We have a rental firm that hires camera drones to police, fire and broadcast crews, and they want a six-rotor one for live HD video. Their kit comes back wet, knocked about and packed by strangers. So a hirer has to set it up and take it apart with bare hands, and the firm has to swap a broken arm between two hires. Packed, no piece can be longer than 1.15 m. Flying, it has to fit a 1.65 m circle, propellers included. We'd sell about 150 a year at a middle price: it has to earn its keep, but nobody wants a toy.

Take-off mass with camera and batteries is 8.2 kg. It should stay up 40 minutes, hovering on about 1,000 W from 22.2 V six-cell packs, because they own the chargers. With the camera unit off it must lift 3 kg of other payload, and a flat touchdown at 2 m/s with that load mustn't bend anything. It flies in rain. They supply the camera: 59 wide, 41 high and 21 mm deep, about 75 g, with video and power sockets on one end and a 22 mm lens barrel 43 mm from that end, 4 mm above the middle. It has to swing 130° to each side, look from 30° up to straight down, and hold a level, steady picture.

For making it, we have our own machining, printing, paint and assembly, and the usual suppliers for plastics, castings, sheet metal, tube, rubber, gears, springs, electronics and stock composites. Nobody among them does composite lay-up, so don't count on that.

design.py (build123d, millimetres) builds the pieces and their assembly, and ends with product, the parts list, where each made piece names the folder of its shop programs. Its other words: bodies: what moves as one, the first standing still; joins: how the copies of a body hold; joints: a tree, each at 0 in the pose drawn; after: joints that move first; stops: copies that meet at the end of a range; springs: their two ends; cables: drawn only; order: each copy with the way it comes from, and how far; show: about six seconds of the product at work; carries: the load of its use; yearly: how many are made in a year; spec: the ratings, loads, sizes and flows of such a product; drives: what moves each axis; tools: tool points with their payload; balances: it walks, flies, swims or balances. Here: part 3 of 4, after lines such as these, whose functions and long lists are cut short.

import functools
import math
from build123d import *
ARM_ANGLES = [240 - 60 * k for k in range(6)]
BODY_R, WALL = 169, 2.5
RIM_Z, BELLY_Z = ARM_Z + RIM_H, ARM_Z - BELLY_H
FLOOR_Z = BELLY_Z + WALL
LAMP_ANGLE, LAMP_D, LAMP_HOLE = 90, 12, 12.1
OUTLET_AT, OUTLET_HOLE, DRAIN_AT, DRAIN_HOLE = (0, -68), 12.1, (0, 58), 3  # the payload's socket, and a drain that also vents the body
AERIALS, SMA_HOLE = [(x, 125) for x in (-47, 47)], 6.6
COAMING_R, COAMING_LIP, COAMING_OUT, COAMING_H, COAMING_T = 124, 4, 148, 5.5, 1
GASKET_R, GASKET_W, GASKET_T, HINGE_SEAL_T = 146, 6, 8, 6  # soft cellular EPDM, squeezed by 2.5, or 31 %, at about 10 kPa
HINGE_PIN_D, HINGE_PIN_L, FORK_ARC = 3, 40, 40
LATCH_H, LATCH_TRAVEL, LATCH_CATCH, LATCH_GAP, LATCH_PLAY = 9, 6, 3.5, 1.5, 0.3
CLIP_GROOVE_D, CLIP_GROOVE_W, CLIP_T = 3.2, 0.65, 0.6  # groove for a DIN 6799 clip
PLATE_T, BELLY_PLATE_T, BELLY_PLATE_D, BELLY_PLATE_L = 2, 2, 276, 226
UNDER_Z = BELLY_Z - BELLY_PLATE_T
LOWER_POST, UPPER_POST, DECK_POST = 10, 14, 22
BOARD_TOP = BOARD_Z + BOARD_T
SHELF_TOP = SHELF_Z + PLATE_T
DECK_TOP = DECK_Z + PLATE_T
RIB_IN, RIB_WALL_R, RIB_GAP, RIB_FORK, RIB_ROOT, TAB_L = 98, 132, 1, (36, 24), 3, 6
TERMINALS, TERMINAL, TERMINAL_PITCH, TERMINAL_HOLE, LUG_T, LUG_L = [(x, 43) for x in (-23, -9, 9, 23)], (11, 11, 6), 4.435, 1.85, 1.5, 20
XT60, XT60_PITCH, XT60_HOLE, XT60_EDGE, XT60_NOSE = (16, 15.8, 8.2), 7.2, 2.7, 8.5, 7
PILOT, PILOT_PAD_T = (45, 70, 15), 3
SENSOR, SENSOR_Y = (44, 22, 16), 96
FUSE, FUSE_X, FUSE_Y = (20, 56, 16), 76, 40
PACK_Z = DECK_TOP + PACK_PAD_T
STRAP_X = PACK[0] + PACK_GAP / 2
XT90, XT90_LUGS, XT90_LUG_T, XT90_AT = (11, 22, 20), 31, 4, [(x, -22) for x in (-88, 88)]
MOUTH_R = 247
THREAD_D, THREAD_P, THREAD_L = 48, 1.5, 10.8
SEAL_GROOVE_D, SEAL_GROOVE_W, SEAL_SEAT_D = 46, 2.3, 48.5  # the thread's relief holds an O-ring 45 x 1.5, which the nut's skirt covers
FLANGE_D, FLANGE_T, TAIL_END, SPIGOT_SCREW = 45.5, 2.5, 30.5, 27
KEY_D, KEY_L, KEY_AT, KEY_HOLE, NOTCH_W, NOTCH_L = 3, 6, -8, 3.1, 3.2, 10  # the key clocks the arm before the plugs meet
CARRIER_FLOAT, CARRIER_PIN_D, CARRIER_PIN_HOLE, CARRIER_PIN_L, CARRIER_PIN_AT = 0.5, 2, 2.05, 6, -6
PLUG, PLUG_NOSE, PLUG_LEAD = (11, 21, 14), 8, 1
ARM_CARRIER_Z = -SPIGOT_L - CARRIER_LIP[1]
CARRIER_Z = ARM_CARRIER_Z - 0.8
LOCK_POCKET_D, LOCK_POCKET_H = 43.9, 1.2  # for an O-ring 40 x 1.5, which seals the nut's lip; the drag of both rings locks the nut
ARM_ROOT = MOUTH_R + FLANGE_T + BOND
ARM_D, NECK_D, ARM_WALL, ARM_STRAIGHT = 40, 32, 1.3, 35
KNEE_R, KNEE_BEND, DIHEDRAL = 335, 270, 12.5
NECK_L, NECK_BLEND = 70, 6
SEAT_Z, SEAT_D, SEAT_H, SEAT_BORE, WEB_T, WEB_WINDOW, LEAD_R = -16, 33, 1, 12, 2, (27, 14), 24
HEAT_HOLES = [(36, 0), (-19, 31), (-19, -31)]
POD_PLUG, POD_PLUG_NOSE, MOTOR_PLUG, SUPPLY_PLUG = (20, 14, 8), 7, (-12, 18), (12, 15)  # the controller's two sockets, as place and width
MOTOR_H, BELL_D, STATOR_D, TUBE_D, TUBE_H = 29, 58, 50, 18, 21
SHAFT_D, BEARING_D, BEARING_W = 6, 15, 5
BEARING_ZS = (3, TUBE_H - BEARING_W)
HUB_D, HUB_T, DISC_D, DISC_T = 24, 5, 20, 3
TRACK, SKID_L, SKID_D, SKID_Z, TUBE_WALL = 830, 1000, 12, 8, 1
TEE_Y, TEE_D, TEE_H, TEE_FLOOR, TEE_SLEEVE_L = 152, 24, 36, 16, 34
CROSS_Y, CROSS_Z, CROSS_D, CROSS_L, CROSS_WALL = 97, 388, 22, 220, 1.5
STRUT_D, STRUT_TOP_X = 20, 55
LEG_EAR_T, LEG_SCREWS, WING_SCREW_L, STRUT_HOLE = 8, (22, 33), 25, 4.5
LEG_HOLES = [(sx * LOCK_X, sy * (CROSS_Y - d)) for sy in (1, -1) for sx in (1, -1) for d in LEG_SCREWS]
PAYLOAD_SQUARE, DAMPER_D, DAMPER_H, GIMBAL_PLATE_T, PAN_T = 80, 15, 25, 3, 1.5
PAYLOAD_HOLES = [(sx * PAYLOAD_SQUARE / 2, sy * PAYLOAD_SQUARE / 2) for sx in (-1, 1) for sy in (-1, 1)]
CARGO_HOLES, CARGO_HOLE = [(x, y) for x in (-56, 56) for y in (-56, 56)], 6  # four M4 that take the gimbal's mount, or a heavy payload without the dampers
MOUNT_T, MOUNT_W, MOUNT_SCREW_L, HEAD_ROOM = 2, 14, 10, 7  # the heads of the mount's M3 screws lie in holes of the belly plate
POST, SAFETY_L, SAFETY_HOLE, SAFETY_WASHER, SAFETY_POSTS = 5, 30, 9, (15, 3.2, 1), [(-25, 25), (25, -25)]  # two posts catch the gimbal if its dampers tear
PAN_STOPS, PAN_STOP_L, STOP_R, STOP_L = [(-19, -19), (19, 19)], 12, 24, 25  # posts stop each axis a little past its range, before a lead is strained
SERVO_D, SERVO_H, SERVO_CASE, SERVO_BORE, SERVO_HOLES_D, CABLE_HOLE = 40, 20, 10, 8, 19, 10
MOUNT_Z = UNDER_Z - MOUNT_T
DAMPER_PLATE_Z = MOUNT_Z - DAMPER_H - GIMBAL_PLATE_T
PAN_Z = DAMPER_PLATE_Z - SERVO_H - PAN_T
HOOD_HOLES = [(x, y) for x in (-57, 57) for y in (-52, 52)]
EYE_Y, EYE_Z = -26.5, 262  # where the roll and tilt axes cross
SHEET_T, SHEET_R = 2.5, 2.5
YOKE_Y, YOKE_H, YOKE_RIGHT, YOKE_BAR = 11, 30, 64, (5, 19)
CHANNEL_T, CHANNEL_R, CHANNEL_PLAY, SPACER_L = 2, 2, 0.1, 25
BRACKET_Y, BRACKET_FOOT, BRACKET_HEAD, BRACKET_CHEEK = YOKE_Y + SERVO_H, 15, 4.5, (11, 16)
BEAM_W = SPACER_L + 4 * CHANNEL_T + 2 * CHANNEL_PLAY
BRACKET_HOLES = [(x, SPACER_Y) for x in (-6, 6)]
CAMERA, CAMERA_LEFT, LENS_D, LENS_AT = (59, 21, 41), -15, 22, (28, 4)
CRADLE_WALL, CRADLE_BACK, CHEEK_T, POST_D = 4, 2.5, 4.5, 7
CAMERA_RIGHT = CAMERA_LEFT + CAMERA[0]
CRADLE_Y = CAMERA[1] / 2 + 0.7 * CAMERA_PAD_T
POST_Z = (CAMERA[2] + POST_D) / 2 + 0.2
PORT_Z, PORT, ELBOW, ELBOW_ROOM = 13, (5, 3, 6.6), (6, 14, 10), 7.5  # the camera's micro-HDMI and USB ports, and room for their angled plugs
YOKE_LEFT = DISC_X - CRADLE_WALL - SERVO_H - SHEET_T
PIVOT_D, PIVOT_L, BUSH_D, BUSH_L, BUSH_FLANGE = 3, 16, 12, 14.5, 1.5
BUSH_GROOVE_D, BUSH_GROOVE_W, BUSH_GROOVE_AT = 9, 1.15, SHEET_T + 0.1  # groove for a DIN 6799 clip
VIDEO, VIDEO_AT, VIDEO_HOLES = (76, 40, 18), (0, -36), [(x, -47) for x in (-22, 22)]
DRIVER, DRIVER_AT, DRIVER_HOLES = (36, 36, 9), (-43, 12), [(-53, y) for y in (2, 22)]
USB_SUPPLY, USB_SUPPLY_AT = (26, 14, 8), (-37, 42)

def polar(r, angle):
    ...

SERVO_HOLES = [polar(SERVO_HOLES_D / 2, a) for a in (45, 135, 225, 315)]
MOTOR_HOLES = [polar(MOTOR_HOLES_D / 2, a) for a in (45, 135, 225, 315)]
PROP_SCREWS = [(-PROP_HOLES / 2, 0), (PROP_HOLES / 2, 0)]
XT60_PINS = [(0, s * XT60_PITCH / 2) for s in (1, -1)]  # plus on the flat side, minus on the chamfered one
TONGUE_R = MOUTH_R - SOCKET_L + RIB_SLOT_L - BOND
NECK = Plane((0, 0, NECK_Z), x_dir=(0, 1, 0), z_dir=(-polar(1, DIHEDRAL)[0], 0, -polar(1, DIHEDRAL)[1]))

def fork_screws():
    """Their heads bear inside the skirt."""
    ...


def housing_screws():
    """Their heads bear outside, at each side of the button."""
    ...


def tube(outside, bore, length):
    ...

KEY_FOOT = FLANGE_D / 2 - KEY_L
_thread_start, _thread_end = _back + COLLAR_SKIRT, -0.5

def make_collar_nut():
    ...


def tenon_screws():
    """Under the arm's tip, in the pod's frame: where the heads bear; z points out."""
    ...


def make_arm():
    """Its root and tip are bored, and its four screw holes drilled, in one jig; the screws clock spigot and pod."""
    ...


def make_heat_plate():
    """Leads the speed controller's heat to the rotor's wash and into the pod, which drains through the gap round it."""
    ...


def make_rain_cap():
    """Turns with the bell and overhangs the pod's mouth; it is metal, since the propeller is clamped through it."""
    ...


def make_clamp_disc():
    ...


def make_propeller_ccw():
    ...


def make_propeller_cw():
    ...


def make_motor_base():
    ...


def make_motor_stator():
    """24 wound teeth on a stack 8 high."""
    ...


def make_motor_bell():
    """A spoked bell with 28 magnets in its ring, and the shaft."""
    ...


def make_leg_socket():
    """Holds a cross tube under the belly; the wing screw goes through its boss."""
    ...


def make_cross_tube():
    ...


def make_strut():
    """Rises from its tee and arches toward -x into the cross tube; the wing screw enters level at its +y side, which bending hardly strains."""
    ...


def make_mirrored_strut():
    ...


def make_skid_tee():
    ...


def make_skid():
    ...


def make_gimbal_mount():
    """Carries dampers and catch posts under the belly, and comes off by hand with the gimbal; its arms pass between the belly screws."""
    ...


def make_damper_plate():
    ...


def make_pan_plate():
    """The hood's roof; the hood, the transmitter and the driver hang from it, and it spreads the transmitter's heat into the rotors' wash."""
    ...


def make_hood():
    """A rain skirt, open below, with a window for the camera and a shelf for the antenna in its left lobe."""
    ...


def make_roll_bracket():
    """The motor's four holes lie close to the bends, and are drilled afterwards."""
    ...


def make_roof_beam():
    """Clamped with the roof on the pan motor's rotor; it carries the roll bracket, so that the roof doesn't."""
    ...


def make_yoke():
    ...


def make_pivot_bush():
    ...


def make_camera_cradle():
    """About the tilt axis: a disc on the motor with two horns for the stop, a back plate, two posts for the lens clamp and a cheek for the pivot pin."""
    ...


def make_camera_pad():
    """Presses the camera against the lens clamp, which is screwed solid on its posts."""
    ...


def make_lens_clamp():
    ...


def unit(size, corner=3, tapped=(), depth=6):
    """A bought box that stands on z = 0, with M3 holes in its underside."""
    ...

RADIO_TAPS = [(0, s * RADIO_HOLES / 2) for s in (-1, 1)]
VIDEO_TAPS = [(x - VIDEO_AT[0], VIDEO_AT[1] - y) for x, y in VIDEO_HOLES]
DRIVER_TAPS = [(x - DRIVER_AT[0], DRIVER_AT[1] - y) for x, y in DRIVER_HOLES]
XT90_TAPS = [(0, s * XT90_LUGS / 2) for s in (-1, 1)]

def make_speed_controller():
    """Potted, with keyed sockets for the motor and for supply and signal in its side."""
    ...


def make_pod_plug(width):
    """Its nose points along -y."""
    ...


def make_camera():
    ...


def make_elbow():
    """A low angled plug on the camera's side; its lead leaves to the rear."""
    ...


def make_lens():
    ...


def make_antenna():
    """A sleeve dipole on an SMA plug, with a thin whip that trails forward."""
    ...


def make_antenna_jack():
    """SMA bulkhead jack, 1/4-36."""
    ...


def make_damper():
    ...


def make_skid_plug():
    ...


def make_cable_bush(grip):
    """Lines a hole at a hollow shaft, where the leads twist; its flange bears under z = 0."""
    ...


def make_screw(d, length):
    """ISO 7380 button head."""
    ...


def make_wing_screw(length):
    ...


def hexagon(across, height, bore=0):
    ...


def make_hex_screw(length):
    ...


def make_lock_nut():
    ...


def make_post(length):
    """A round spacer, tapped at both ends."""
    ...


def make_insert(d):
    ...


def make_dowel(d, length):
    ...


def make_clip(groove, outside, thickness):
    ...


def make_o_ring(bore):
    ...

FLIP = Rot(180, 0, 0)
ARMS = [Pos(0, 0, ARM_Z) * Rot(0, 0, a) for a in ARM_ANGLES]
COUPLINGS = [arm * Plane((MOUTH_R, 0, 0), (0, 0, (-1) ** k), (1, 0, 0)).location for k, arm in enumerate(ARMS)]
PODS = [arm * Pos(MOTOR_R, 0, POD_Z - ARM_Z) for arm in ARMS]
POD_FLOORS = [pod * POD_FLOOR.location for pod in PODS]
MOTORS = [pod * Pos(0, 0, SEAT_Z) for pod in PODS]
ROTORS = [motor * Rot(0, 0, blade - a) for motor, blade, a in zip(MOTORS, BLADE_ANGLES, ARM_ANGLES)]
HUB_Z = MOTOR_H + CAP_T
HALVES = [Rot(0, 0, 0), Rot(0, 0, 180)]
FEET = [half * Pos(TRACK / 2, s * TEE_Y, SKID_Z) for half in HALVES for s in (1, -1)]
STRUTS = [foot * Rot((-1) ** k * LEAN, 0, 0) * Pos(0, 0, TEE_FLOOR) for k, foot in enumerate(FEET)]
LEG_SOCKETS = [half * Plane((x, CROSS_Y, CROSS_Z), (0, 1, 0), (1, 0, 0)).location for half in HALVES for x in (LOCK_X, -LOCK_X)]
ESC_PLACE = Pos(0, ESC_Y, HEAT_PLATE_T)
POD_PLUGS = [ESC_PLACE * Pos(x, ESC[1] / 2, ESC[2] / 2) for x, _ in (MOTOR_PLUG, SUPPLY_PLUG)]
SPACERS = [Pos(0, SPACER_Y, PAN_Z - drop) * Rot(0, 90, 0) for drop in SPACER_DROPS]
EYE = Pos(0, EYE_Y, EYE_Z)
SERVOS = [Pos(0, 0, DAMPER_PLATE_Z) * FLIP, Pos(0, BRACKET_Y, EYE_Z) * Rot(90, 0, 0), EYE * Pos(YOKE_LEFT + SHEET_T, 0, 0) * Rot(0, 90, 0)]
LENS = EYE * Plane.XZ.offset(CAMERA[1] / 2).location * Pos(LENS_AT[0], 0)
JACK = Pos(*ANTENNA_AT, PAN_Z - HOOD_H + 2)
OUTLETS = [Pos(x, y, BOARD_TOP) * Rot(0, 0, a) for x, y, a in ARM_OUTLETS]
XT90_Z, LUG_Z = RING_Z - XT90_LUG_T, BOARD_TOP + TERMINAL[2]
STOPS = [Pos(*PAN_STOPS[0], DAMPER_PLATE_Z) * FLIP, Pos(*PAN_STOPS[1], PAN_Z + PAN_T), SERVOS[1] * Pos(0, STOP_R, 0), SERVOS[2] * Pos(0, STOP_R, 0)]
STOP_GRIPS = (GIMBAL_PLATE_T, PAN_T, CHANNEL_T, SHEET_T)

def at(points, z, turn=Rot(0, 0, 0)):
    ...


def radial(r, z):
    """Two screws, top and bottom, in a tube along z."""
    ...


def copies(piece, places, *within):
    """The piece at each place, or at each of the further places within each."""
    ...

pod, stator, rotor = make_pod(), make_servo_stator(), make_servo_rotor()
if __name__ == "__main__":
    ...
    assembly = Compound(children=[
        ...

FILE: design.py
        *copies(make_o_ring(45), COUPLINGS, [Pos(0, 0, -THREAD_L - SEAL_GROOVE_W / 2)]),  # Arm seal
        *copies(make_dowel(KEY_D, KEY_L), COUPLINGS, radial(KEY_FOOT, KEY_AT)[:1]),  # Arm key
        *copies(make_collar_nut(), COUPLINGS),  # Collar nut
        *copies(make_o_ring(40), COUPLINGS, [Pos(0, 0, FLANGE_T + LOCK_POCKET_H / 2)]),  # Collar ring
        *copies(make_arm(), ARMS, [Pos(ARM_ROOT, 0, 0)]),  # Arm
        *copies(make_screw(3, 6), COUPLINGS, radial(ARM_D / 2, SPIGOT_SCREW)),  # Arm screw
        *copies(pod, [PODS[0], PODS[5]]),  # Front pod
        *copies(pod, PODS[1:5]),  # Pod
        *copies(make_screw(3, 6), PODS, tenon_screws()),  # Pod screw
        *copies(make_screw(3, 8), MOTORS, at(MOTOR_HOLES, -SEAT_H - WEB_T, FLIP)),  # Motor screw
        *copies(make_heat_plate(), POD_FLOORS),  # Heat plate
        *copies(make_speed_controller(), POD_FLOORS, [ESC_PLACE]),  # Speed controller
        *copies(make_pod_plug(MOTOR_PLUG[1]), POD_FLOORS, POD_PLUGS[:1]),  # Motor plug
        *copies(make_pod_plug(SUPPLY_PLUG[1]), POD_FLOORS, POD_PLUGS[1:]),  # Controller plug
        *copies(make_screw(3, 6), POD_FLOORS, at(HEAT_HOLES, 0, FLIP)),  # Heat plate screw
        *copies(make_motor_base(), MOTORS),  # Motor base
        *copies(make_motor_stator(), MOTORS),  # Motor stator
        *copies(tube(BEARING_D, 9, BEARING_W), MOTORS, [Pos(0, 0, z) for z in BEARING_ZS]),  # Motor bearing outer
        *copies(tube(8.9, SHAFT_D, BEARING_W), ROTORS, [Pos(0, 0, z) for z in BEARING_ZS]),  # Motor bearing inner
        *copies(make_clip(5, 11, 0.7), ROTORS, [Pos(0, 0, BEARING_ZS[0] - 0.7)]),  # Motor clip
        *copies(make_motor_bell(), ROTORS),  # Motor bell
        *copies(make_rain_cap(), ROTORS, [Pos(0, 0, MOTOR_H)]),  # Rain cap
        *copies(make_propeller_ccw(), ROTORS[0::2], [Pos(0, 0, HUB_Z)]),  # Propeller CCW
        *copies(make_propeller_cw(), ROTORS[1::2], [Pos(0, 0, HUB_Z)]),  # Propeller CW
        *copies(make_clamp_disc(), ROTORS, [Pos(0, 0, HUB_Z + HUB_T)]),  # Clamp disc
        *copies(make_screw(3, 14), ROTORS, at(PROP_SCREWS, HUB_Z + HUB_T + DISC_T)),  # Propeller screw

        *copies(make_leg_socket(), LEG_SOCKETS),  # Leg socket
        *copies(make_cross_tube(), HALVES, [Pos(0, CROSS_Y, CROSS_Z)]),  # Cross tube
        *copies(tube(9, 4.3, 0.8), at(LEG_HOLES, FLOOR_Z)),  # Leg washer
        *copies(make_screw(4, 12), at(LEG_HOLES, FLOOR_Z + 0.8)),  # Leg screw
        *copies(make_wing_screw(WING_SCREW_L), LEG_SOCKETS, [Rot(0, 90, 0) * Pos(0, 0, WING_SCREW_L - STRUT_D / 2 + TUBE_WALL + 0.13) * Rot(0, 0, 60)]),  # Wing screw
        *copies(make_strut(), STRUTS[0::2]),  # Strut
        *copies(make_mirrored_strut(), STRUTS[1::2]),  # Mirrored strut
        *copies(make_skid_tee(), [foot * Rot(0, 0, 180 * k) for k, foot in enumerate(FEET)]),  # Skid tee
        *copies(make_skid(), HALVES, [Pos(TRACK / 2, 0, SKID_Z)]),  # Skid
        *copies(make_skid_plug(), HALVES, [Pos(TRACK / 2, s * SKID_L / 2, SKID_Z) * Rot(-90 * s, 0, 0) for s in (1, -1)]),  # Skid plug

        Pos(0, 0, MOUNT_Z) * make_gimbal_mount(),  # Gimbal mount-1
        *copies(make_wing_screw(MOUNT_SCREW_L), at(CARGO_HOLES, MOUNT_Z, FLIP)),  # Gimbal wing screw
        *copies(make_damper(), at(PAYLOAD_HOLES, MOUNT_Z)),  # Damper
        *copies(make_screw(3, 8), at(PAYLOAD_HOLES, UNDER_Z)),  # Mount screw

        Pos(0, 0, DAMPER_PLATE_Z) * make_damper_plate(),  # Damper plate-1
        *copies(make_hex_screw(8), at(PAYLOAD_HOLES, DAMPER_PLATE_Z, FLIP)),  # Damper screw
        *copies(make_post(SAFETY_L), at(SAFETY_POSTS, MOUNT_Z, FLIP)),  # Safety post
        *copies(make_screw(3, 8), at(SAFETY_POSTS, UNDER_Z)),  # Post screw
        *copies(tube(*SAFETY_WASHER), at(SAFETY_POSTS, MOUNT_Z - SAFETY_L, FLIP)),  # Safety washer
        *copies(make_hex_screw(8), at(SAFETY_POSTS, MOUNT_Z - SAFETY_L - SAFETY_WASHER[2], FLIP)),  # Safety screw
        *copies(make_post(PAN_STOP_L), STOPS[:2]),  # Pan stop
        *copies(make_post(STOP_L), STOPS[2:]),  # Stop post
        *copies(make_screw(3, 8), [stop * Pos(0, 0, -grip) * FLIP for stop, grip in zip(STOPS, STOP_GRIPS)]),  # Stop screw
        *copies(stator, SERVOS),  # Gimbal motor case
        *copies(rotor, SERVOS),  # Gimbal motor rotor
        *[place * make_screw(3, 8) for servo, grip in zip(SERVOS, (GIMBAL_PLATE_T, CHANNEL_T, SHEET_T)) for place in [servo * p for p in at(SERVO_HOLES, -grip, FLIP)]],  # Case screw
        *[place * make_screw(3, 8) for servo, grip in zip(SERVOS, (PAN_T + CHANNEL_T, SHEET_T, CRADLE_WALL - 2)) for place in [servo * p for p in at(SERVO_HOLES, SERVO_H + grip)]],  # Rotor screw
        Pos(0, 0, PAN_Z) * make_pan_plate(),  # Pan plate-1
        Plane((0, 0, PAN_Z), (0, 1, 0), (0, 0, -1)).location * make_roof_beam(),  # Roof beam-1
        Pos(0, 0, PAN_Z - CHANNEL_T) * make_cable_bush(CHANNEL_T + PAN_T),  # Cable bush-1
        *copies(make_cable_bush(CHANNEL_T), SERVOS[1:2], [Pos(0, 0, -CHANNEL_T), Pos(0, 0, SERVO_H + SHEET_T) * FLIP]),  # Roll bush
        Pos(*VIDEO_AT, PAN_Z) * FLIP * unit(VIDEO, 3, VIDEO_TAPS, 7),  # Video transmitter-1
        Pos(*DRIVER_AT, PAN_Z) * FLIP * unit(DRIVER, 3, DRIVER_TAPS, 7),  # Gimbal controller-1
        Pos(*USB_SUPPLY_AT, PAN_Z) * FLIP * unit(USB_SUPPLY, 2),  # Camera supply-1
        *copies(make_screw(3, 8), at(VIDEO_HOLES + DRIVER_HOLES + HOOD_HOLES, PAN_Z + PAN_T)),  # Roof screw
        Plane((0, BRACKET_Y, EYE_Z), (0, 0, 1), (0, 1, 0)).location * make_roll_bracket(),  # Roll bracket-1
        *copies(make_screw(3, 10), at(BRACKET_HOLES, PAN_Z + PAN_T)),  # Bracket screw
        *copies(make_lock_nut(), at(BRACKET_HOLES, PAN_Z - CHANNEL_T, FLIP)),  # Bracket nut
        *copies(make_post(SPACER_L), SPACERS, [Pos(0, 0, -SPACER_L / 2)]),  # Bracket spacer
        *copies(make_screw(3, 10), SPACERS, [turn * Pos(0, 0, BEAM_W / 2) for turn in (Rot(0, 0, 0), FLIP)]),  # Cheek screw
        Pos(0, 0, PAN_Z) * make_hood(),  # Hood-1
        *copies(make_insert(3), at(HOOD_HOLES, PAN_Z)),  # Hood insert
        JACK * make_antenna_jack(),  # Antenna jack-1
        JACK * Pos(0, 0, -4) * hexagon(8, 2, 6.35),  # Antenna nut-1
        JACK * Pos(0, 0, -4) * make_antenna(),  # Antenna-1
        Pos(0, YOKE_Y, EYE_Z) * Rot(90, 0, 0) * make_yoke(),  # Yoke-1
        EYE * Pos(YOKE_RIGHT, 0, 0) * Rot(0, -90, 0) * make_pivot_bush(),  # Pivot bush-1
        EYE * Pos(YOKE_RIGHT - BUSH_GROOVE_AT, 0, 0) * Rot(0, -90, 0) * make_clip(BUSH_GROOVE_D, 18.5, 1.1),  # Bush clip-1
        EYE * make_camera_cradle(),  # Camera cradle-1
        EYE * Pos(CAMERA_RIGHT + 0.3, 0, 0) * Rot(0, 90, 0) * make_dowel(PIVOT_D, PIVOT_L),  # Pivot pin-1
        EYE * Pos(5, CRADLE_Y + CRADLE_BACK, 0) * Rot(-90, 0, 0) * unit((16, 13, 2.5), 1),  # Camera IMU-1
        EYE * Pos(CAMERA_LEFT + CAMERA[0] / 2, CRADLE_Y, 0) * Rot(90, 0, 0) * make_camera_pad(),  # Camera pad-1
        EYE * make_camera(),  # Camera-1
        EYE * Pos(CAMERA_LEFT, 0, PORT_Z) * make_elbow(),  # HDMI plug-1
        EYE * Pos(CAMERA_LEFT, 0, -PORT_Z) * make_elbow(),  # USB plug-1
        LENS * Pos(0, LENS_AT[1]) * make_lens(),  # Camera lens-1
        LENS * make_lens_clamp(),  # Lens clamp-1
        *copies(make_insert(2.5), [LENS], at([(0, -POST_Z), (0, POST_Z)], 0)),  # Cradle insert
        *copies(make_screw(2.5, 6), [LENS], at([(0, -POST_Z), (0, POST_Z)], PLATE_T)),  # Lens screw
    ])


# ---------------------------------------------------------------- product


def named(name, count, first=1):
    return [f"{name}-{first + k}" for k in range(count)]


def of(k, name, each=1):
    """The copies of a piece that belong to the k-th arm, leg or gimbal motor."""
    return named(name, each, k * each + 1)


def point(place, x=0, y=0, z=0):
    return [round(v, 2) for v in (place * Pos(x, y, z)).position]


def way(place, x=0, y=0, z=0):
    return [round(v, 5) for v in ((place * Pos(x, y, z)).position - place.position).normalized()]


def put(names, direction=None, travel=30, **more):
    step = {"put": [names] if isinstance(names, str) else names, **more}
    return step | ({"from": direction, "travel": travel} if direction else {})


def made(folder, material, finish, **more):
    return {"folder": folder, "material": material, "finish": finish, **more}


def bought(name, finish, grams, material="plastic", **more):
    return {"bought": name, "finish": finish, "grams": grams, "material": material, **more}


def thread(d, pitch, start, end, male=False):
    return {"male": male, "d": d, "pitch": pitch, "from": list(start), "to": list(end)}


def taps(points, z0, z1):
    return [thread(3, 0.5, (*p, z0), (*p, z1)) for p in points]


def spacer(length):
    ends = taps([(0, 0)], 0, length) if length <= 16 else taps([(0, 0)], 0, 8) + taps([(0, 0)], length, length - 8)
    return bought(f"round spacer {POST} x {length}, M3 female at both ends", ANODISED, round(0.045 * length, 1), "aluminium", threads=ends)


def standoff(length, stud, grams):
    ends = [*taps([(0, 0)], length, length - 7), thread(3, 0.5, (0, 0, 0), (0, 0, -stud), True)]
    return bought(f"hexagon standoff M3 x {length}, male and female", "#b3261e paint", grams, "aluminium", threads=ends)


WORLD = Location()
ABOVE, BELOW, FRONT, REAR, LEFT, RIGHT = [0, 0, 1], [0, 0, -1], [0, -1, 0], [0, 1, 0], [-1, 0, 0], [1, 0, 0]
GLOSS, RED, CARBON, ANODISED, BLACK = "#101113 paint", "#d8231b paint", "#18191b plastic", "black anodised", "black plastic"
LAMINATE, ALLOY, HARD_ALLOY, SHEET, CASTING = "phenolic laminate", "aluminium 6061-T6", "aluminium 7075-T6", "aluminium 5052-H32", "aluminium A356"
MOTOR = "brushless outrunner motor 5008, 340 rpm/V, 22.2 V 660 W"
SERVO = "hollow-shaft gimbal motor 3506 with magnetic encoder, 95 rpm/V, 12 V 10 W"
POD_NAMES = ["Front pod-1", *named("Pod", 4), "Front pod-2"]
PROPELLERS = [f"Propeller {'CW' if k % 2 else 'CCW'}-{k // 2 + 1}" for k in range(6)]
STRUT_NAMES = [f"{'Mirrored strut' if k % 2 else 'Strut'}-{k // 2 + 1}" for k in range(4)]
SMA_SOCKET = [thread(6.35, 0.706, (0, 0, 0), (0, 0, -5.5))]
# Screws that go into metal threads carry a nylon locking patch
SCREWS = {"M2.5x6": ["Lens"], "M3x6": ["Deck", "Radio", "Socket", "Arm", "Pod", "Heat plate"], "M3x8": ["Belly", "Stub", "Motor", "Case", "Rotor", "Roof", "Stop", "Mount", "Post"],
          "M3x10": ["Hinge", "Striker", "Bracket", "Cheek"], "M3x14": ["Propeller"], "M4x12": ["Leg"], "M5x6": ["Terminal"]}
BRIGHT = ("Propeller", "Arm", "Stub", "Terminal")

PIECES = {
    "Body shell": made("body_shell", "PA6", GLOSS),
    "Belly plate": made("belly_plate", LAMINATE, CARBON),
    "Floor rib": made("floor_rib", SHEET, ANODISED),
    "Arm brace": made("arm_brace", SHEET, ANODISED),
    "Support ring": made("support_ring", SHEET, ANODISED),
    "Hatch ring": made("hatch_ring", SHEET, ANODISED),
    "Battery deck": made("battery_deck", LAMINATE, CARBON),
    "Avionics plate": made("avionics_plate", LAMINATE, CARBON),
    "Power board": made("power_board", "FR4", "green plastic"),
    "Pilot pad": made("pilot_pad", "foam", "dark grey plastic"),
    "Battery pad": made("battery_pad", "rubber EPDM", "black rubber"),
    "Lid": made("lid", "PC-ABS", GLOSS),
    "Lid flange": made("lid_flange", SHEET, ANODISED),
    "Hinge fork": made("hinge_fork", "PA12", BLACK),
    "GPS pad": made("gps_pad", "foam", "dark grey plastic"),
    "Hinge leaf": made("hinge_leaf", "stainless steel 304", "stainless steel"),
    "Hinge seal": made("hinge_seal", "foam", "black rubber"),
    "Latch housing": made("latch_housing", "PA12", BLACK),
    "Latch hook": made("latch_hook", "PA12", BLACK),
    "Latch button": made("latch_button", "stainless steel 303", "stainless steel"),
    "Latch spring": made("latch_spring", "stainless steel 304", "stainless steel"),
    "Arm socket": made("arm_socket", ALLOY, ANODISED, threads=[thread(THREAD_D, THREAD_P, (0, 0, 0), (0, 0, -THREAD_L), True)]),
    "Arm spigot": made("arm_spigot", ALLOY, ANODISED),
    "Collar nut": made("collar_nut", ALLOY, ANODISED, threads=[thread(THREAD_D, THREAD_P, (0, 0, _thread_start), (0, 0, _thread_end))]),
    "Plug carrier": made("plug_carrier", "PA6-GF30", "dark grey plastic"),
    "Arm": made("arm", CASTING, GLOSS),
    "Pod": made("pod", CASTING, GLOSS),
    "Front pod": made("pod", CASTING, RED),
    "Heat plate": made("heat_plate", SHEET, ANODISED),
    "Rain cap": made("rain_cap", SHEET, GLOSS),
    "Clamp disc": made("clamp_disc", SHEET, ANODISED),
    "Leg socket": made("leg_socket", ALLOY, ANODISED),
    "Cross tube": made("cross_tube", HARD_ALLOY, ANODISED),
    "Strut": made("strut", HARD_ALLOY, ANODISED),
    "Mirrored strut": made("mirrored_strut", HARD_ALLOY, ANODISED),
    "Skid tee": made("skid_tee", "PA12", CARBON),
    "Gimbal mount": made("gimbal_mount", SHEET, ANODISED),
    "Damper plate": made("damper_plate", LAMINATE, CARBON),
    "Pan plate": made("pan_plate", SHEET, ANODISED),
    "Hood": made("hood", "PA12", "#222326 paint"),
    "Roof beam": made("roof_beam", SHEET, ANODISED),
    "Roll bracket": made("roll_bracket", SHEET, ANODISED),
    "Yoke": made("yoke", SHEET, ANODISED),
    "Pivot bush": made("pivot_bush", "acetal (POM)", BLACK),
    "Camera cradle": made("camera_cradle", "PA12", BLACK),
    "Camera pad": made("camera_pad", "foam", "dark grey plastic"),
    "Lens clamp": made("lens_clamp", LAMINATE, CARBON),

    "Motor base": bought(MOTOR, ANODISED, 10, "aluminium", threads=taps(MOTOR_HOLES, 0, 6)),
    "Motor stator": bought(MOTOR, "copper", 66, "steel"),
    "Motor bell": bought(MOTOR, ANODISED, 50, "aluminium", threads=taps(PROP_SCREWS, MOTOR_H, 23)),
    "Motor bearing outer": bought(MOTOR, "steel", 2.6, "steel"),
    "Motor bearing inner": bought(MOTOR, "steel", 1.3, "steel"),
    "Motor clip": bought(MOTOR, "steel", 0.3, "steel"),
    "Propeller CCW": bought("carbon propeller 18.5 x 6.3 in, anticlockwise", "#2c2d30 plastic", 34, "carbon fibre"),
    "Propeller CW": bought("carbon propeller 18.5 x 6.3 in, clockwise", "#2c2d30 plastic", 34, "carbon fibre"),
    "Speed controller": bought("potted brushless speed controller 22.2 V 40 A, with sockets for supply and motor", "#2b4f8c plastic", 33),
    "Motor plug": bought("MR60 three-pole plug, 30 A steady and 60 A peak", "yellow plastic", 3),
    "Controller plug": bought("XT60 2+2 plug with two signal poles, 30 A steady and 60 A peak", "yellow plastic", 4),
    "Body connector": bought("XT90 2+2 connector, female, 45 A", "yellow plastic", 8),
    "Arm connector": bought("XT90 2+2 connector, male, 45 A", "yellow plastic", 6),
    "Lid gasket": bought(f"soft self-adhesive cellular EPDM strip {GASKET_W} x {GASKET_T}, cut to 875", "black rubber", 5, "foam"),
    "Arm seal": {"bought": "ORING 45x1.5", "material": "rubber EPDM"},
    "Collar ring": {"bought": "ORING 40x1.5", "material": "rubber EPDM"},
    "Button seal": {"bought": "ORING 3.5x1.5", "material": "rubber NBR"},
    "Arm key": {"bought": f"ISO2338 {KEY_D}x{KEY_L}"},
    "Carrier pin": {"bought": f"ISO2338 {CARRIER_PIN_D}x{CARRIER_PIN_L}"},
    "Arm outlet": bought("XT60PW-F socket for boards, 30 A steady and 60 A peak", "yellow plastic", 3.5),
    "Arm plug": bought("XT60 plug, 30 A steady and 60 A peak", "yellow plastic", 3.5),
    "Main terminal": bought("screw terminal M5 for boards, tinned, 85 A steady", "steel", 5, "brass", threads=[thread(5, 0.8, (0, 0, TERMINAL[2]), (0, 0, 0.5))]),
    "Main lug": bought("tubular cable lug 10 mm2, M5", "steel", 3, "copper"),
    "Payload socket": bought("sealed push-pull panel socket size 1, 8 poles of 5 A", "chrome", 8, "brass", threads=[thread(12, 1, (0, 0, 0), (0, 0, 12), True)]),
    "Payload nut": bought("panel nut M12 x 1", "chrome", 1.2, "brass", threads=[thread(12, 1, (0, 0, 0), (0, 0, 2.5))]),
    "Payload plug": bought("push-pull elbow plug size 1, 8 poles of 5 A", "chrome", 14, "brass"),
    "Cargo nut": bought("flanged nut M4 for bonding", "stainless steel", 1.3, "stainless steel", threads=[thread(4, 0.7, (0, 0, 0.3 - WALL - BELLY_PLATE_T), (0, 0, 1))]),
    "Battery": bought("semi-solid lithium polymer battery pack 6S 22.2 V 17 Ah, 377 Wh, with protection board and thermistor", "#3a62a8 plastic", 1400),
    "Battery plug": bought("XT90-S anti-spark plug, 90 A", "yellow plastic", 9),
    "Battery socket": bought("XT90E panel socket, 90 A", "yellow plastic", 9, threads=taps(XT90_TAPS, XT90_LUG_T, 0)),
    "Battery strap": bought("hook-and-loop battery strap 20 x 500", "#b02a22 plastic", 9, "fabric"),
    "Power module": bought("power module with Hall current sensor and screw terminals, 200 A", BLACK, 25),
    "Pack fuse": bought("MIDI fuse 80 A 32 V on the M5 studs of a holder with a snap-on cover", BLACK, 22),
    "Flight controller": bought("flight controller with gyros, accelerometers and barometer, 5 V 2.5 W", "#d9761e plastic", 45),
    "Control receiver": bought("control receiver 2.4 GHz, 5 V 0.5 W", "dark grey plastic", 15, threads=taps(RADIO_TAPS, 0, 6)),
    "Telemetry radio": bought("telemetry radio 900 MHz, 5 V 3 W", "aluminium", 20, "aluminium", threads=taps(RADIO_TAPS, 0, 6)),
    "GPS receiver": bought("GPS receiver with compass, 5 V 0.4 W", "light grey plastic", 28),
    "Status lamp": bought("sealed RGB status light for flight controllers, I2C, 5 V 0.5 W", "clear", 4),
    "Buzzer": bought("washable piezo buzzer 23 x 10, 95 dB, 5 V 0.1 W", BLACK, 4),
    **{f"{use} mount": bought("cable-tie mount 19 x 19 for bonding", BLACK, 0.8) for use in ("Stay", "Tie")},
    "Lower standoff": bought(f"hexagon standoff M3 x {LOWER_POST}, female", "#b3261e paint", 0.5, "aluminium", threads=taps([(0, 0)], 0, LOWER_POST)),
    "Upper standoff": standoff(UPPER_POST, 5, 1),
    "Deck post": standoff(DECK_POST, 8, 1.5),
    "Damper": bought("silicone vibration mount 15 x 25, M3 female at both ends", "black rubber", 6, "rubber", threads=taps([(0, 0)], -DAMPER_H, 7 - DAMPER_H) + taps([(0, 0)], 0, -7)),
    "Cable bush": bought("flanged nylon cable bush 8 x 10", BLACK, 0.2),
    "Roll bush": bought("short flanged nylon cable bush 8 x 10", BLACK, 0.2),
    "Safety post": spacer(SAFETY_L),
    "Safety washer": bought("penny washer 3.2 x 15 x 1", "blackened steel", 1.3, "steel"),
    "Pan stop": spacer(PAN_STOP_L),
    "Stop post": spacer(STOP_L),
    "Bracket spacer": spacer(SPACER_L),
    "Gimbal motor case": bought(SERVO, ANODISED, 36, "aluminium", threads=taps(SERVO_HOLES, 0, 7)),
    "Gimbal motor rotor": bought(SERVO, ANODISED, 30, "aluminium", threads=taps(SERVO_HOLES, SERVO_H, SERVO_H - 7)),
    "Gimbal controller": bought("three-axis brushless gimbal controller, 12 V 1.5 A an axis", "#2b4f8c plastic", 14, threads=taps(DRIVER_TAPS, 0, 7)),
    "Video transmitter": bought("COFDM HD video transmitter, 12 V 8 W", "aluminium", 85, "aluminium", threads=taps(VIDEO_TAPS, 0, 7)),
    "Camera": bought("full-HD action camera, 5 V 3 W", "#c9c7c4 plastic", 66),
    "Camera lens": bought("full-HD action camera, 5 V 3 W", "#0c0d12 plastic", 8, "glass"),
    "HDMI plug": bought("low angled micro-HDMI plug on a flexible lead", BLACK, 2),
    "USB plug": bought("low angled mini-USB plug on a flexible lead, 5 V 1 A", BLACK, 2),
    "Camera supply": bought("potted step-down converter, 12 V to 5 V 2 A", BLACK, 5),
    "Camera IMU": bought("gimbal IMU sensor, potted, 5 V", BLACK, 2),
    "Antenna": bought("flexible whip antenna, 50 ohm, SMA", "black rubber", 10, threads=SMA_SOCKET),
    "Control antenna": bought("dipole antenna 2.4 GHz, 50 ohm, SMA", "black rubber", 7, threads=SMA_SOCKET),
    "Telemetry antenna": bought("dipole antenna 900 MHz, 50 ohm, SMA", "black rubber", 10, threads=SMA_SOCKET),
    **{f"{use} jack": bought("SMA bulkhead jack", "brass", 3, "brass", threads=[thread(6.35, 0.706, (0, 0, 0), (0, 0, -9), True)]) for use in ("Antenna", "Radio")},
    **{f"{use} nut": bought("SMA panel nut 1/4-36", "brass", 0.4, "brass", threads=[thread(6.35, 0.706, (0, 0, 0), (0, 0, 2))]) for use in ("Antenna", "Radio")},
    "Gimbal wing screw": bought(f"DIN 316 wing screw M4 x {MOUNT_SCREW_L} with locking patch", "stainless steel", 3, "stainless steel", threads=[thread(4, 0.7, (0, 0, 0), (0, 0, -MOUNT_SCREW_L), True)]),
    "Wing screw": bought(f"DIN 316 wing screw M4 x {WING_SCREW_L} with locking patch", "stainless steel", 4.5, "stainless steel", threads=[thread(4, 0.7, (0, 0, 0), (0, 0, -WING_SCREW_L), True)]),
    "Skid": bought(f"stock carbon tube {SKID_D} x {SKID_D - 2 * TUBE_WALL} x {SKID_L}", CARBON, 53, "carbon fibre"),
    "Skid plug": bought("ribbed rubber plug for 12 x 1 tube", "black rubber", 1.2, "rubber"),
    "Hinge pin": {"bought": f"ISO2338 {HINGE_PIN_D}x{HINGE_PIN_L}"},
    "Pivot pin": {"bought": f"ISO2338 {PIVOT_D}x{PIVOT_L}"},
    "Latch clip": {"bought": f"DIN6799 {CLIP_GROOVE_D}"},
    "Bush clip": {"bought": f"DIN6799 {BUSH_GROOVE_D}"},
    "Press nut": {"bought": "CLINCH M3"},
    **{f"{use} screw": {"bought": "ISO4017 M3x8", "finish": "blackened steel"} for use in ("Damper", "Safety")},  # a spanner reaches them from the side, to change a damper
    "Leg washer": {"bought": "ISO7089 M4"},
    "Hood insert": {"bought": "INSERT M3x4"},
    "Cradle insert": {"bought": "INSERT M2.5x4"},
    **{f"{use} nut": {"bought": "ISO10511 M3"} for use in ("Rim", "Bracket")},
    "Fork screw": {"bought": "TAPPING 2.9x9.5", "finish": "stainless steel"},
    "Housing screw": {"bought": "TAPPING 2.9x9.5", "finish": "blackened steel"},
    **{f"{use} screw": {"bought": f"ISO7380 {size}", "finish": "stainless steel" if use in BRIGHT else "blackened steel"} for size, uses in SCREWS.items() for use in uses},
}

BODIES = {
    "airframe": ["Body shell-1"],
    **{f"rotor {k + 1}": [*of(k, "Motor bell"), *of(k, "Motor bearing inner", 2), *of(k, "Motor clip"), *of(k, "Rain cap"), PROPELLERS[k], *of(k, "Clamp disc"), *of(k, "Propeller screw", 2)] for k in range(6)},
    "hood": ["Gimbal motor rotor-1", "Pan plate-1", *of(0, "Rotor screw", 4), "Video transmitter-1", "Gimbal controller-1", *named("Roof screw", 8), "Roll bracket-1", *named("Bracket screw", 2),
             *named("Bracket nut", 2), "Gimbal motor case-2", *of(1, "Case screw", 4), "Hood-1", *named("Hood insert", 4), "Antenna jack-1", "Antenna nut-1", "Antenna-1",
             "Roof beam-1", *named("Bracket spacer", 2), *named("Cheek screw", 4), "Camera supply-1", "Cable bush-1", "Roll bush-1", "Pan stop-2", "Stop post-1", "Stop screw-2", "Stop screw-3"],
    "yoke": ["Gimbal motor rotor-2", "Yoke-1", *of(1, "Rotor screw", 4), "Gimbal motor case-3", *of(2, "Case screw", 4), "Pivot bush-1", "Bush clip-1", "Roll bush-2", "Stop post-2", "Stop screw-4"],
    "camera": ["Gimbal motor rotor-3", "Camera cradle-1", *of(2, "Rotor screw", 4), "Pivot pin-1", "Camera IMU-1", "Camera pad-1", "Camera-1", "Camera lens-1", "HDMI plug-1", "USB plug-1",
               "Lens clamp-1", *named("Cradle insert", 2), *named("Lens screw", 2)],
    "lid": ["Lid-1", "Lid flange-1", "Hinge fork-1", *named("Fork screw", 2), "Hinge pin-1", "GPS pad-1", "GPS receiver-1", *named("Stay mount", 2), "Tie mount-2",
            "Latch housing-1", *named("Housing screw", 2), "Latch spring-1"],
    "button": ["Latch button-1", "Latch hook-1", "Latch clip-1", "Button seal-1"],
}

# The nylon shell is flamed and primed for its bonds; those of belly plate, hatch ring and lid flange are elastic, and the hinge leaf is bedded in sealant
JOINS = [
    *[[name, "Body shell-1", "glue"] for name in ["Belly plate-1", "Hatch ring-1", "Status lamp-1", "Buzzer-1", "Tie mount-1", "Power module-1", *named("Pack fuse", 2),
                                                  *named("Floor rib", 6), *named("Arm socket", 6), *named("Cargo nut", 4)]],
    ["Lid gasket-1", "Hatch ring-1", "glue"], ["Hinge leaf-1", "Hatch ring-1", "glue"],
    *[[name, "Power board-1", "solder"] for name in named("Arm outlet", 6) + named("Main terminal", 4)],
    ["Payload plug-1", "Payload socket-1", "press"], ["HDMI plug-1", "Camera-1", "press"], ["USB plug-1", "Camera-1", "press"],
    *[[name, "Support ring-1", "glue"] for name in named("Floor rib", 6) + named("Arm brace", 6)],
    *[[name, "Support ring-1", "press"] for name in named("Press nut", 6)],
    *[[name, "Battery deck-1", "glue"] for name in named("Battery pad", 2)],
    ["Pilot pad-1", "Avionics plate-1", "glue"], ["Flight controller-1", "Pilot pad-1", "glue"],
    *[[*of(k, "Battery plug"), *of(k, "Battery socket"), "press"] for k in range(2)],
    *[[strap, pack, "tie"] for strap in named("Battery strap", 2) for pack in named("Battery", 2)],
    *[[name, "Lid-1", "glue"] for name in ["Lid flange-1", "Hinge fork-1", "Latch housing-1", "GPS pad-1", *named("Stay mount", 2), "Tie mount-2"]],
    ["GPS receiver-1", "GPS pad-1", "glue"], ["Hinge seal-1", "Hinge leaf-1", "glue"],
    ["Hinge pin-1", "Hinge fork-1", "glue"], ["Latch clip-1", "Latch button-1", "snap"],
    *[join for k in range(6) for join in [
        [*of(k, "Body connector"), of(k, "Plug carrier", 2)[0], "glue"], [*of(k, "Arm connector"), of(k, "Plug carrier", 2)[1], "glue"],
        [of(k, "Plug carrier", 2)[1], *of(k, "Arm spigot"), "glue"], [*of(k, "Carrier pin"), *of(k, "Arm spigot"), "glue"], [*of(k, "Arm key"), *of(k, "Arm spigot"), "glue"],
        [*of(k, "Arm spigot"), *of(k, "Arm"), "glue"], [POD_NAMES[k], *of(k, "Arm"), "glue"], [*of(k, "Speed controller"), *of(k, "Heat plate"), "glue"],
        [*of(k, "Floor rib"), *of(k, "Arm socket"), "glue"], [*of(k, "Arm brace"), *of(k, "Arm socket"), "glue"], [*of(k, "Arm brace"), *of(k, "Floor rib"), "glue"],
        [*of(k, "Arm plug"), *of(k, "Arm outlet"), "press"], [*of(k, "Motor plug"), *of(k, "Speed controller"), "press"], [*of(k, "Controller plug"), *of(k, "Speed controller"), "press"]]],
    *[join for k in range(4) for join in [
        [*of(k, "Leg socket"), *of(k // 2, "Cross tube"), "glue"], [STRUT_NAMES[k], *of(k, "Skid tee"), "glue"],
        [*of(k, "Skid tee"), *of(k // 2, "Skid"), "glue"], [*of(k, "Skid plug"), *of(k // 2, "Skid"), "press"]]],
    *[[name, "Hood-1", "press"] for name in named("Hood insert", 4)],
    *[[name, "Camera cradle-1", "press"] for name in named("Cradle insert", 2)], ["Pivot pin-1", "Camera cradle-1", "glue"],
    ["Bush clip-1", "Pivot bush-1", "snap"], ["Camera supply-1", "Pan plate-1", "glue"], ["Cable bush-1", "Roof beam-1", "glue"],
    ["Roll bush-1", "Roll bracket-1", "glue"], ["Roll bush-2", "Yoke-1", "glue"],
    ["Camera IMU-1", "Camera cradle-1", "glue"], ["Camera pad-1", "Camera cradle-1", "glue"],
]


def servo(k):
    return [*of(k, "Gimbal motor case"), *of(k, "Gimbal motor rotor")]


def arm_steps(k):
    """Builds one arm on the bench, plugs it into its socket, and fits the propeller."""
    out, inward, neck = way(ARMS[k], x=1), way(ARMS[k], x=-1), way(PODS[k] * NECK.location, z=-1)
    key, away, floor = way(COUPLINGS[k], x=1), way(COUPLINGS[k], x=-1), way(POD_FLOORS[k], z=-1)
    body_carrier, arm_carrier = of(k, "Plug carrier", 2)
    motor = [name for part, each in (("base", 1), ("stator", 1), ("bell", 1), ("bearing outer", 2), ("bearing inner", 2), ("clip", 1)) for name in of(k, f"Motor {part}", each)]
    socket = [
        put(of(k, "Arm socket"), out, 50), put(of(k, "Arm seal"), out),
        {"group": f"live half {k + 1}", "steps": [put(body_carrier), put(of(k, "Body connector"), inward)]},
        put(f"@live half {k + 1}", out, 55), put(of(k, "Stub screw", 2)[0], key, 15), put(of(k, "Stub screw", 2)[1], away, 15)]
    arm = [
        {"group": f"spigot {k + 1}", "steps": [
            put(of(k, "Arm spigot")), put(of(k, "Arm key"), key, 10), put(arm_carrier, inward), put(of(k, "Carrier pin"), way(COUPLINGS[k], y=1), 10), put(of(k, "Arm connector"), inward)]},
        # Both plugs go in while the heat plate is still clear of the pod
        {"group": f"controller {k + 1}", "steps": [
            put(of(k, "Heat plate")), put(of(k, "Speed controller"), way(POD_FLOORS[k], z=1)), put(of(k, "Motor plug") + of(k, "Controller plug"), way(POD_FLOORS[k], y=1), 9)]},
        {"group": f"arm {k + 1}", "steps": [
            put(of(k, "Arm")), put(of(k, "Collar nut"), inward), put(of(k, "Collar ring"), inward), put(f"@spigot {k + 1}", inward, 50),
            put(of(k, "Arm screw", 2)[0], key, 15), put(of(k, "Arm screw", 2)[1], away, 15),
            put(POD_NAMES[k], neck, 35), put(of(k, "Pod screw", 2), way(PODS[k] * NECK.location, y=1), 15), put(motor, ABOVE), put(of(k, "Motor screw", 4), BELOW, 60),
            put(f"@controller {k + 1}", floor), put(of(k, "Heat plate screw", 3), floor, 15)]},
        put(f"@arm {k + 1}", out, 45),
        put(of(k, "Rain cap"), ABOVE), put(PROPELLERS[k], ABOVE), put(of(k, "Clamp disc"), ABOVE), put(of(k, "Propeller screw", 2), ABOVE)]
    return socket, arm


def leg_steps(side):
    steps = [put(of(side, "Skid"))]
    for k, end in zip((2 * side, 2 * side + 1), (1, -1)):
        along = way(HALVES[side], y=end)
        steps += [put(of(k, "Skid tee"), along, SKID_L / 2 - TEE_Y + TEE_SLEEVE_L), put(of(k, "Skid plug"), along), put(STRUT_NAMES[k], way(STRUTS[k], z=1))]
    return [{"group": f"leg {side + 1}", "steps": steps}, put(f"@leg {side + 1}", way(HALVES[side], x=1), 70)]


ARM_STEPS = [arm_steps(k) for k in range(6)]
ORDER = [
    put("Body shell-1"), put("Belly plate-1", BELOW), put(named("Cargo nut", 4), ABOVE, 120), put("Payload socket-1", BELOW, 20), put("Payload nut-1", ABOVE, 120),
    *[put(name, path=[[0, 0, 20], [-x / 2, -y / 2, 0], [0, 0, 110]]) for name, (x, y) in zip(named("Radio jack", 2), AERIALS)], put(named("Radio nut", 2), BELOW, 12),
    put(named("Lower standoff", 4), ABOVE, 120), put(named("Belly screw", 4), BELOW, 40),
    *[step for k in range(2) for step in (
        {"group": f"cross tube {k + 1}", "steps": [put(of(k, "Cross tube")), *[put(name, way(HALVES[k], x=s)) for name, s in zip(of(k, "Leg socket", 2), (1, -1))]]},
        put(f"@cross tube {k + 1}", BELOW))],
    put(named("Leg washer", 8), ABOVE, 120), put(named("Leg screw", 8), ABOVE, 130),
    *[step for socket, _ in ARM_STEPS for step in socket],
    put("Status lamp-1", path=[[*polar(-60, LAMP_ANGLE), 0], [0, 0, 70]]), put("Tie mount-1", path=[[0, 0, -8], [0, -40, 0], [0, 0, 40]]),
    put(["Buzzer-1", "Power module-1", *named("Pack fuse", 2)], ABOVE, 120),
    *[step for k, a in enumerate(ARM_ANGLES) for step in (
        {"group": f"root {k + 1}", "steps": [put(of(k, "Floor rib")), put(of(k, "Arm brace"), path=[[0, 0, 4], [*polar(-100, a), 0]])]},
        put(f"@root {k + 1}", path=[[*polar(-80, a), 0], [0, 0, 110]]))],
    put("Hatch ring-1", ABOVE), put("Hinge leaf-1", ABOVE), put(named("Hinge screw", 2), ABOVE), put(named("Rim nut", 2), path=[[0, 0, -12], [0, -35, 0], [0, 0, 40]]),
    put(named("Striker screw", 2), ABOVE), put(named("Rim nut", 2, 3), path=[[0, 0, -12], [0, 35, 0], [0, 0, 40]]),
    put("Lid gasket-1", ABOVE), put("Hinge seal-1", ABOVE),

    {"group": "cradle", "steps": [put("Camera cradle-1"), put(named("Cradle insert", 2), FRONT), put("Pivot pin-1", RIGHT), put("Camera IMU-1", REAR), put("Camera pad-1", FRONT), put(servo(2), LEFT), put(of(2, "Rotor screw", 4), RIGHT, 12)]},
    {"group": "camera", "steps": [put(["Camera-1", "Camera lens-1"]), put(["HDMI plug-1", "USB plug-1"], LEFT, 10)]},
    {"group": "yoke", "steps": [
        put("Yoke-1"), put("Roll bush-2", FRONT), put("Stop post-2", RIGHT, 10), put("Stop screw-4", LEFT), put(servo(1), REAR), put(of(1, "Rotor screw", 4), FRONT), put("@cradle", FRONT, 60), put(of(2, "Case screw", 4), LEFT),
        put("Pivot bush-1", RIGHT), put("Bush clip-1", BELOW, 20), put("@camera", FRONT, 40), put("Lens clamp-1", FRONT), put(named("Lens screw", 2), FRONT)]},
    {"group": "hood", "steps": [put("Hood-1"), put(named("Hood insert", 4), ABOVE), put("Antenna jack-1", ABOVE, 120), put("Antenna nut-1", BELOW)]},
    {"group": "roof", "steps": [put("Pan plate-1"), put("Pan stop-2", ABOVE), put("Stop screw-2", BELOW), put("Roof beam-1", BELOW),
                                put(named("Bracket screw", 2), ABOVE), put([*named("Bracket nut", 2), "Cable bush-1"], BELOW)]},
    {"group": "bracket", "steps": [put("Roll bracket-1"), put("Stop post-1", FRONT), put(["Stop screw-3", "Roll bush-1"], REAR)]},
    {"group": "mount", "steps": [put("Gimbal mount-1"), put(named("Safety post", 2), BELOW), put(named("Post screw", 2), ABOVE)]},
    {"group": "gimbal", "steps": [
        put("Damper plate-1"), put(named("Damper", 4), ABOVE), put(named("Damper screw", 4), BELOW), put("Pan stop-1", BELOW), put("Stop screw-1", ABOVE), put(servo(0), BELOW), put(of(0, "Case screw", 4), ABOVE),
        put("@roof", BELOW), put(of(0, "Rotor screw", 4), BELOW), put("@bracket", BELOW), put(named("Bracket spacer", 2), REAR),
        *[put(named("Cheek screw", 4)[k::2], side) for k, side in enumerate((RIGHT, LEFT))],
        put(["Video transmitter-1", "Gimbal controller-1", "Camera supply-1"], BELOW), put(named("Roof screw", 4), ABOVE, 60),
        put("@yoke", FRONT, 60), put(of(1, "Case screw", 4), REAR), put("@hood", BELOW, 120), put(named("Roof screw", 4, 5), ABOVE, 60),
        put("@mount", ABOVE, 40), put(named("Mount screw", 4), ABOVE),
        *[put(name, path=[[0, 0, -10], [5 * x, 0, 0]]) for piece in ("Safety washer", "Safety screw") for name, (x, _) in zip(named(piece, 2), SAFETY_POSTS)]]},
    put("@gimbal", BELOW, 40), *[put(name, path=[[0, 0, -18], [2 * x, 0, 0]]) for name, (x, _) in zip(named("Gimbal wing screw", 4), CARGO_HOLES)],
    put("Payload plug-1", path=[[0, 0, -16], [0, -4, 0], [150, 0, 0]]),

    # All leads are soldered on the bench; in the shell they are only plugged or screwed
    {"group": "board", "steps": [put("Power board-1"), put(named("Arm outlet", 6) + named("Main terminal", 4), ABOVE)]},
    put("@board", ABOVE, 120), put(named("Upper standoff", 4), ABOVE, 120),
    *[put(name, path=[[10 * v for v in way(outlet, x=1)], [0, 0, 110]]) for name, outlet in zip(named("Arm plug", 6), OUTLETS)],
    put(named("Main lug", 4), ABOVE, 110), put(named("Terminal screw", 4), ABOVE, 110),
    {"group": "avionics", "steps": [put("Avionics plate-1"), put(["Control receiver-1", "Telemetry radio-1", "Pilot pad-1"], ABOVE), put(named("Radio screw", 4), BELOW), put("Flight controller-1", ABOVE)]},
    put("@avionics", ABOVE, 110), put(named("Deck post", 4), ABOVE, 110),
    {"group": "ring", "steps": [put("Support ring-1"), put(named("Press nut", 6) + named("Battery socket", 2), BELOW), put(named("Socket screw", 4), ABOVE)]}, put("@ring", ABOVE, 80),
    {"group": "deck", "steps": [put("Battery deck-1"), put(named("Battery pad", 2), ABOVE), put(named("Battery", 2), ABOVE), put(named("Battery strap", 2), in_place="threaded")]},
    put("@deck", ABOVE, 80), put(named("Deck screw", 6), ABOVE, 80),
    *leg_steps(0), *leg_steps(1),
    *[put(of(k, "Wing screw", 2), way(LEG_SOCKETS[2 * k], x=1)) for k in range(2)],
    put(["Antenna-1", "Control antenna-1", "Telemetry antenna-1"], BELOW, 8),
    *[step for _, arm in ARM_STEPS for step in arm],
    put(named("Battery plug", 2), ABOVE, 70),
    {"group": "lid", "steps": [put("Lid-1"), put("GPS pad-1", BELOW), put(["GPS receiver-1", *named("Stay mount", 2), "Tie mount-2"], BELOW), put("Hinge fork-1", REAR),
                               *[put(name, way(place, z=1), 12) for name, place in zip(named("Fork screw", 2), fork_screws())],
                               put("Latch housing-1", BELOW), *[put(name, way(place, z=1), 12) for name, place in zip(named("Housing screw", 2), housing_screws())],
                               put("Lid flange-1", BELOW), put(["Latch hook-1", "Latch spring-1"], BELOW),
                               {"group": "button", "steps": [put("Latch button-1"), put("Button seal-1", FRONT, 15)]}, put("@button", FRONT, 65), put("Latch clip-1", BELOW, 15)]},
    put("@lid", turn={"at": [0, LATCH_GAP - COAMING_R, RIM_Z + COAMING_H], "axis": RIGHT, "angle": 1.5}, path=[[0, LATCH_CATCH + 0.3, 0], [0, 0, 40]]), put("Hinge pin-1", RIGHT, 50),
]


def lead(d, colour, *stops):
    """A cable through (body, place, point, heading), both given in that place."""
    return {"d": d, "finish": f"{colour} rubber", "through": [[body, point(place, *p), way(place, *heading)] for body, place, p, heading in stops]}


def fixed(p, heading, place=WORLD):
    return "airframe", place, p, heading


def panning(p, heading):
    return "hood", WORLD, p, heading


PILOT_Z = SHELF_TOP + PILOT_PAD_T
PLUG_BACK, PLUG_FRONT = MOUTH_R + CARRIER_Z - PLUG[2], MOUTH_R + ARM_CARRIER_Z + PLUG[2]
DRIVER_UNDER, VIDEO_UNDER = PAN_Z - DRIVER[2], PAN_Z - VIDEO[2]


def bow(plug, x, radius):
    """Half a turn, from over a plug down into its back."""
    return [fixed((x, s * radius, (1 + c) * radius), (0, c, -s), plug) for c, s in (polar(1, a) for a in range(0, 181, 45))]

def arm_cables(k):
    """Board and flight controller to the connector, connector to the speed controller's plug, and three phases from the motor to its plug.
    The loops in the pod let the heat plate come out by 30 with both plugs in."""
    arm, floor, out, hand, cables = ARMS[k], POD_FLOORS[k], way(ARMS[k], x=1), (-1) ** k, []
    for (_, pin), y, colour in zip(XT60_PINS, (6, -6), ("red", "black")):
        twist = [fixed((TONGUE_R - RIB_FORK[0] / 2, 0, y), (1, -y / 12, 0), arm)] if hand > 0 else []
        cables.append(lead(3.5, colour, fixed((XT60_EDGE + XT60[0], pin, XT60[2] / 2), RIGHT, OUTLETS[k]), fixed((RIB_IN, y, -35), (1, 0, 0.3), arm),
                           fixed((TONGUE_R - RIB_FORK[0], y, -3), (1, 0, 0.2), arm), *twist, fixed((PLUG_BACK, -hand * y, 0), RIGHT, arm)))
    sideways = abs(out[1]) < 0.1
    start = fixed((PILOT[0] / 2 * out[0], 0, PILOT_Z + 13), out) if sideways else fixed((32 * out[0], math.copysign(PILOT[1] / 2, out[1]), PILOT_Z + 6), (0, out[1], 0))
    cables.append(lead(2, "white", start, fixed((82, 3, -21), RIGHT, arm), fixed((128, 3, -18), (1, 0, 0.2), arm), fixed((TONGUE_R - RIB_FORK[0], 2.5, 1), (1, 0, 0.1), arm), fixed((PLUG_BACK, 0, 0), RIGHT, arm)))
    motor_plug, supply_plug = [floor * plug * Pos(0, POD_PLUG[1]) for plug in POD_PLUGS]
    for d, y, colour in ((3.5, -4, "red"), (2, 0, "white"), (3.5, 4, "black")):
        knee = (y, 0) if hand > 0 else (0, y)
        cables.append(lead(d, colour, fixed((PLUG_FRONT, 1.5 * hand * y, 0), RIGHT, arm), fixed((KNEE_R - 30, *knee), RIGHT, arm), fixed((y, 0, NECK_L), BELOW, PODS[k] * NECK.location),
                           fixed((y, 0, 46), BELOW, PODS[k] * NECK.location), fixed((-12, y - 4, 29), RIGHT, floor), *bow(supply_plug, -y, 12)))
    for x in (-4, 0, 4):
        cables.append(lead(3, "blue", fixed((0, 3 - LEAD_R + 0.8 * x, 9), BELOW, MOTORS[k]), fixed((0, 1 - LEAD_R + 0.8 * x, -3), BELOW, MOTORS[k]),
                           fixed((-8, -24 + x, 23), (-1, 0.4, -0.2), floor), fixed((x - 20, -5, 20), (0.1, 1, 0), floor), *bow(motor_plug, x, 10)))
    return cables


def supply_cables():
    """Each pack to its plug, each socket through its fuse to the power module, and the module to the board by two leads for each pole."""
    cables = []
    for (x, y), side in zip(XT90_AT, (-1, 1)):
        inward, low = (-side, 0, 0), FLOOR_Z + 6
        for s, colour in ((-1, "red"), (1, "black")):
            cables.append(lead(5, colour, fixed((side * STRAP_X, 30 + 5 * s, PACK_Z + 44), (side, 0, 0)), fixed((x + side * (7 + 4 * s), 8, PACK_Z + 48), FRONT),
                               fixed((x, y - 5 * s, XT90_Z + XT90[2] + 9), BELOW)))
        fuse_in, fuse_out = [fixed((side * FUSE_X, FUSE_Y + s * FUSE[1] / 2, low), REAR) for s in (-1, 1)]
        plus, minus = [fixed((side * SENSOR[0] / 2, SENSOR_Y + 5 * s, FLOOR_Z + 7), inward) for s in (-1, 1)]
        cables += [lead(5, "red", fixed((x, y + 5, XT90_Z - 5), BELOW), fuse_in), lead(5, "red", fuse_out, fixed((side * 52, 76, low), (-side, 0, 0)), plus),
                   lead(5, "black", fixed((x, y - 5, XT90_Z - 5), BELOW), fixed((side * 90, 2, low + 2), REAR), fixed((side * 90, 62, low + 4), REAR), fixed((side * 78, 75, low + 6), inward),
                        fixed((side * 52, 76, low + 5.5), inward), minus)]
    for x, y in TERMINALS:
        cables.append(lead(6, "red" if x < 0 else "black", fixed((0.8 * x, SENSOR_Y - SENSOR[1] / 2, FLOOR_Z + 12), (x / 100, -1, 0.7)), fixed((x, y + LUG_L, LUG_Z + 3.5), (0, -1, 0.2))))
    return cables


def payload_cables(d, colour, x, y, start, *end):
    """Down to the payload's socket; then from its plug, over the damper plate and through the hollow pan shaft."""
    return [lead(d, colour, *start, fixed((OUTLET_AT[0] + x, OUTLET_AT[1] + y, UNDER_Z + 12), BELOW)),
            lead(d, colour, fixed((OUTLET_AT[0] + x, OUTLET_AT[1] + 20, UNDER_Z - 13.5 + y), REAR), fixed((x, -16, UNDER_Z - 13 + y), REAR), *through_pan(x, y), *end)]


def board_outlet(x, y):
    return [fixed((x, y, BOARD_TOP), ABOVE), fixed((0.6 * x, y - 12, BOARD_TOP + 20), (-x / 20, -1, 0))]


def through_pan(x, y):
    return [fixed((x, y, DAMPER_PLATE_Z + GIMBAL_PLATE_T), BELOW), panning((x, y, PAN_Z - 6), BELOW)]


def under_beam(y, drop):
    """From the pan shaft, under the roof beam's cheek, up to the gimbal controller."""
    return [panning((-18, y / 2, PAN_Z - drop), (-1, y / 40, 0)), panning((-36, y, DRIVER_UNDER), ABOVE)]


def gimbal_motor_cables(d, colour, x):
    """From the pan, roll and tilt motors to the gimbal controller: once for the phases, and once beside it for the encoder.
    The tilt motor's pass through the hollow roll shaft, so that a roll only twists them."""
    def yoke(p, heading):
        return "yoke", EYE, p, heading

    back = YOKE_Y - EYE_Y - SHEET_T
    return [lead(d, colour, fixed((x, SERVO_D / 2, DAMPER_PLATE_Z - 5), REAR), fixed((x, 34, DAMPER_PLATE_Z + 4), ABOVE), fixed((x, 16, DAMPER_PLATE_Z + 14), FRONT), *through_pan(x, 2.4), *under_beam(15 + x, 24 - x)),
            lead(d, colour, panning((-SERVO_D / 2, BRACKET_Y - 5 + x, EYE_Z), LEFT), panning((-36, BRACKET_Y - 5 + x, EYE_Z + 20), ABOVE), panning((-36, 25 + x, DRIVER_UNDER), ABOVE)),
            lead(d, colour, yoke((YOKE_LEFT + 7.5 + x, 0, SERVO_D / 2), ABOVE), yoke((-38 + x, 14, 29), REAR), yoke((-27, back - 6, 12 - x), (1, 0, -1)), yoke((-9, back - 9, -x), RIGHT), yoke((0, back, -x), REAR),
                 panning((0, BRACKET_Y + CHANNEL_T + 1, EYE_Z - x), REAR), panning((-16, BRACKET_Y + 18, EYE_Z + 8 - x), (-1, 0, 0.7)), panning((-44 + x, 36 + x, EYE_Z + 48), (-0.2, -0.5, 1)), panning((-46 + x, 26, DRIVER_UNDER), ABOVE))]


def stay(x, y, mount):
    """A cord of 270 from a knot under the hatch ring's lip, taut at the lid's full swing; with the lid shut it hangs beside the packs."""
    side = math.copysign(1, x)
    return lead(1.5, "black", fixed((x, y, RIM_Z + 2), ABOVE), fixed((x, y, RIM_Z + COAMING_H), ABOVE), fixed((side * 110, y + 5, RIM_Z + COAMING_H), BELOW), fixed((side * 112, -30, DECK_TOP + 5), REAR),
                fixed((side * 96, 58, DECK_TOP + 5), (-0.4 * side, 1, 0)), fixed((side * 80, 87, RIM_Z - 8), ABOVE), *[("lid", mount, (0, -side * along, 2.6), (0, side, 0)) for along in (11, 0)])
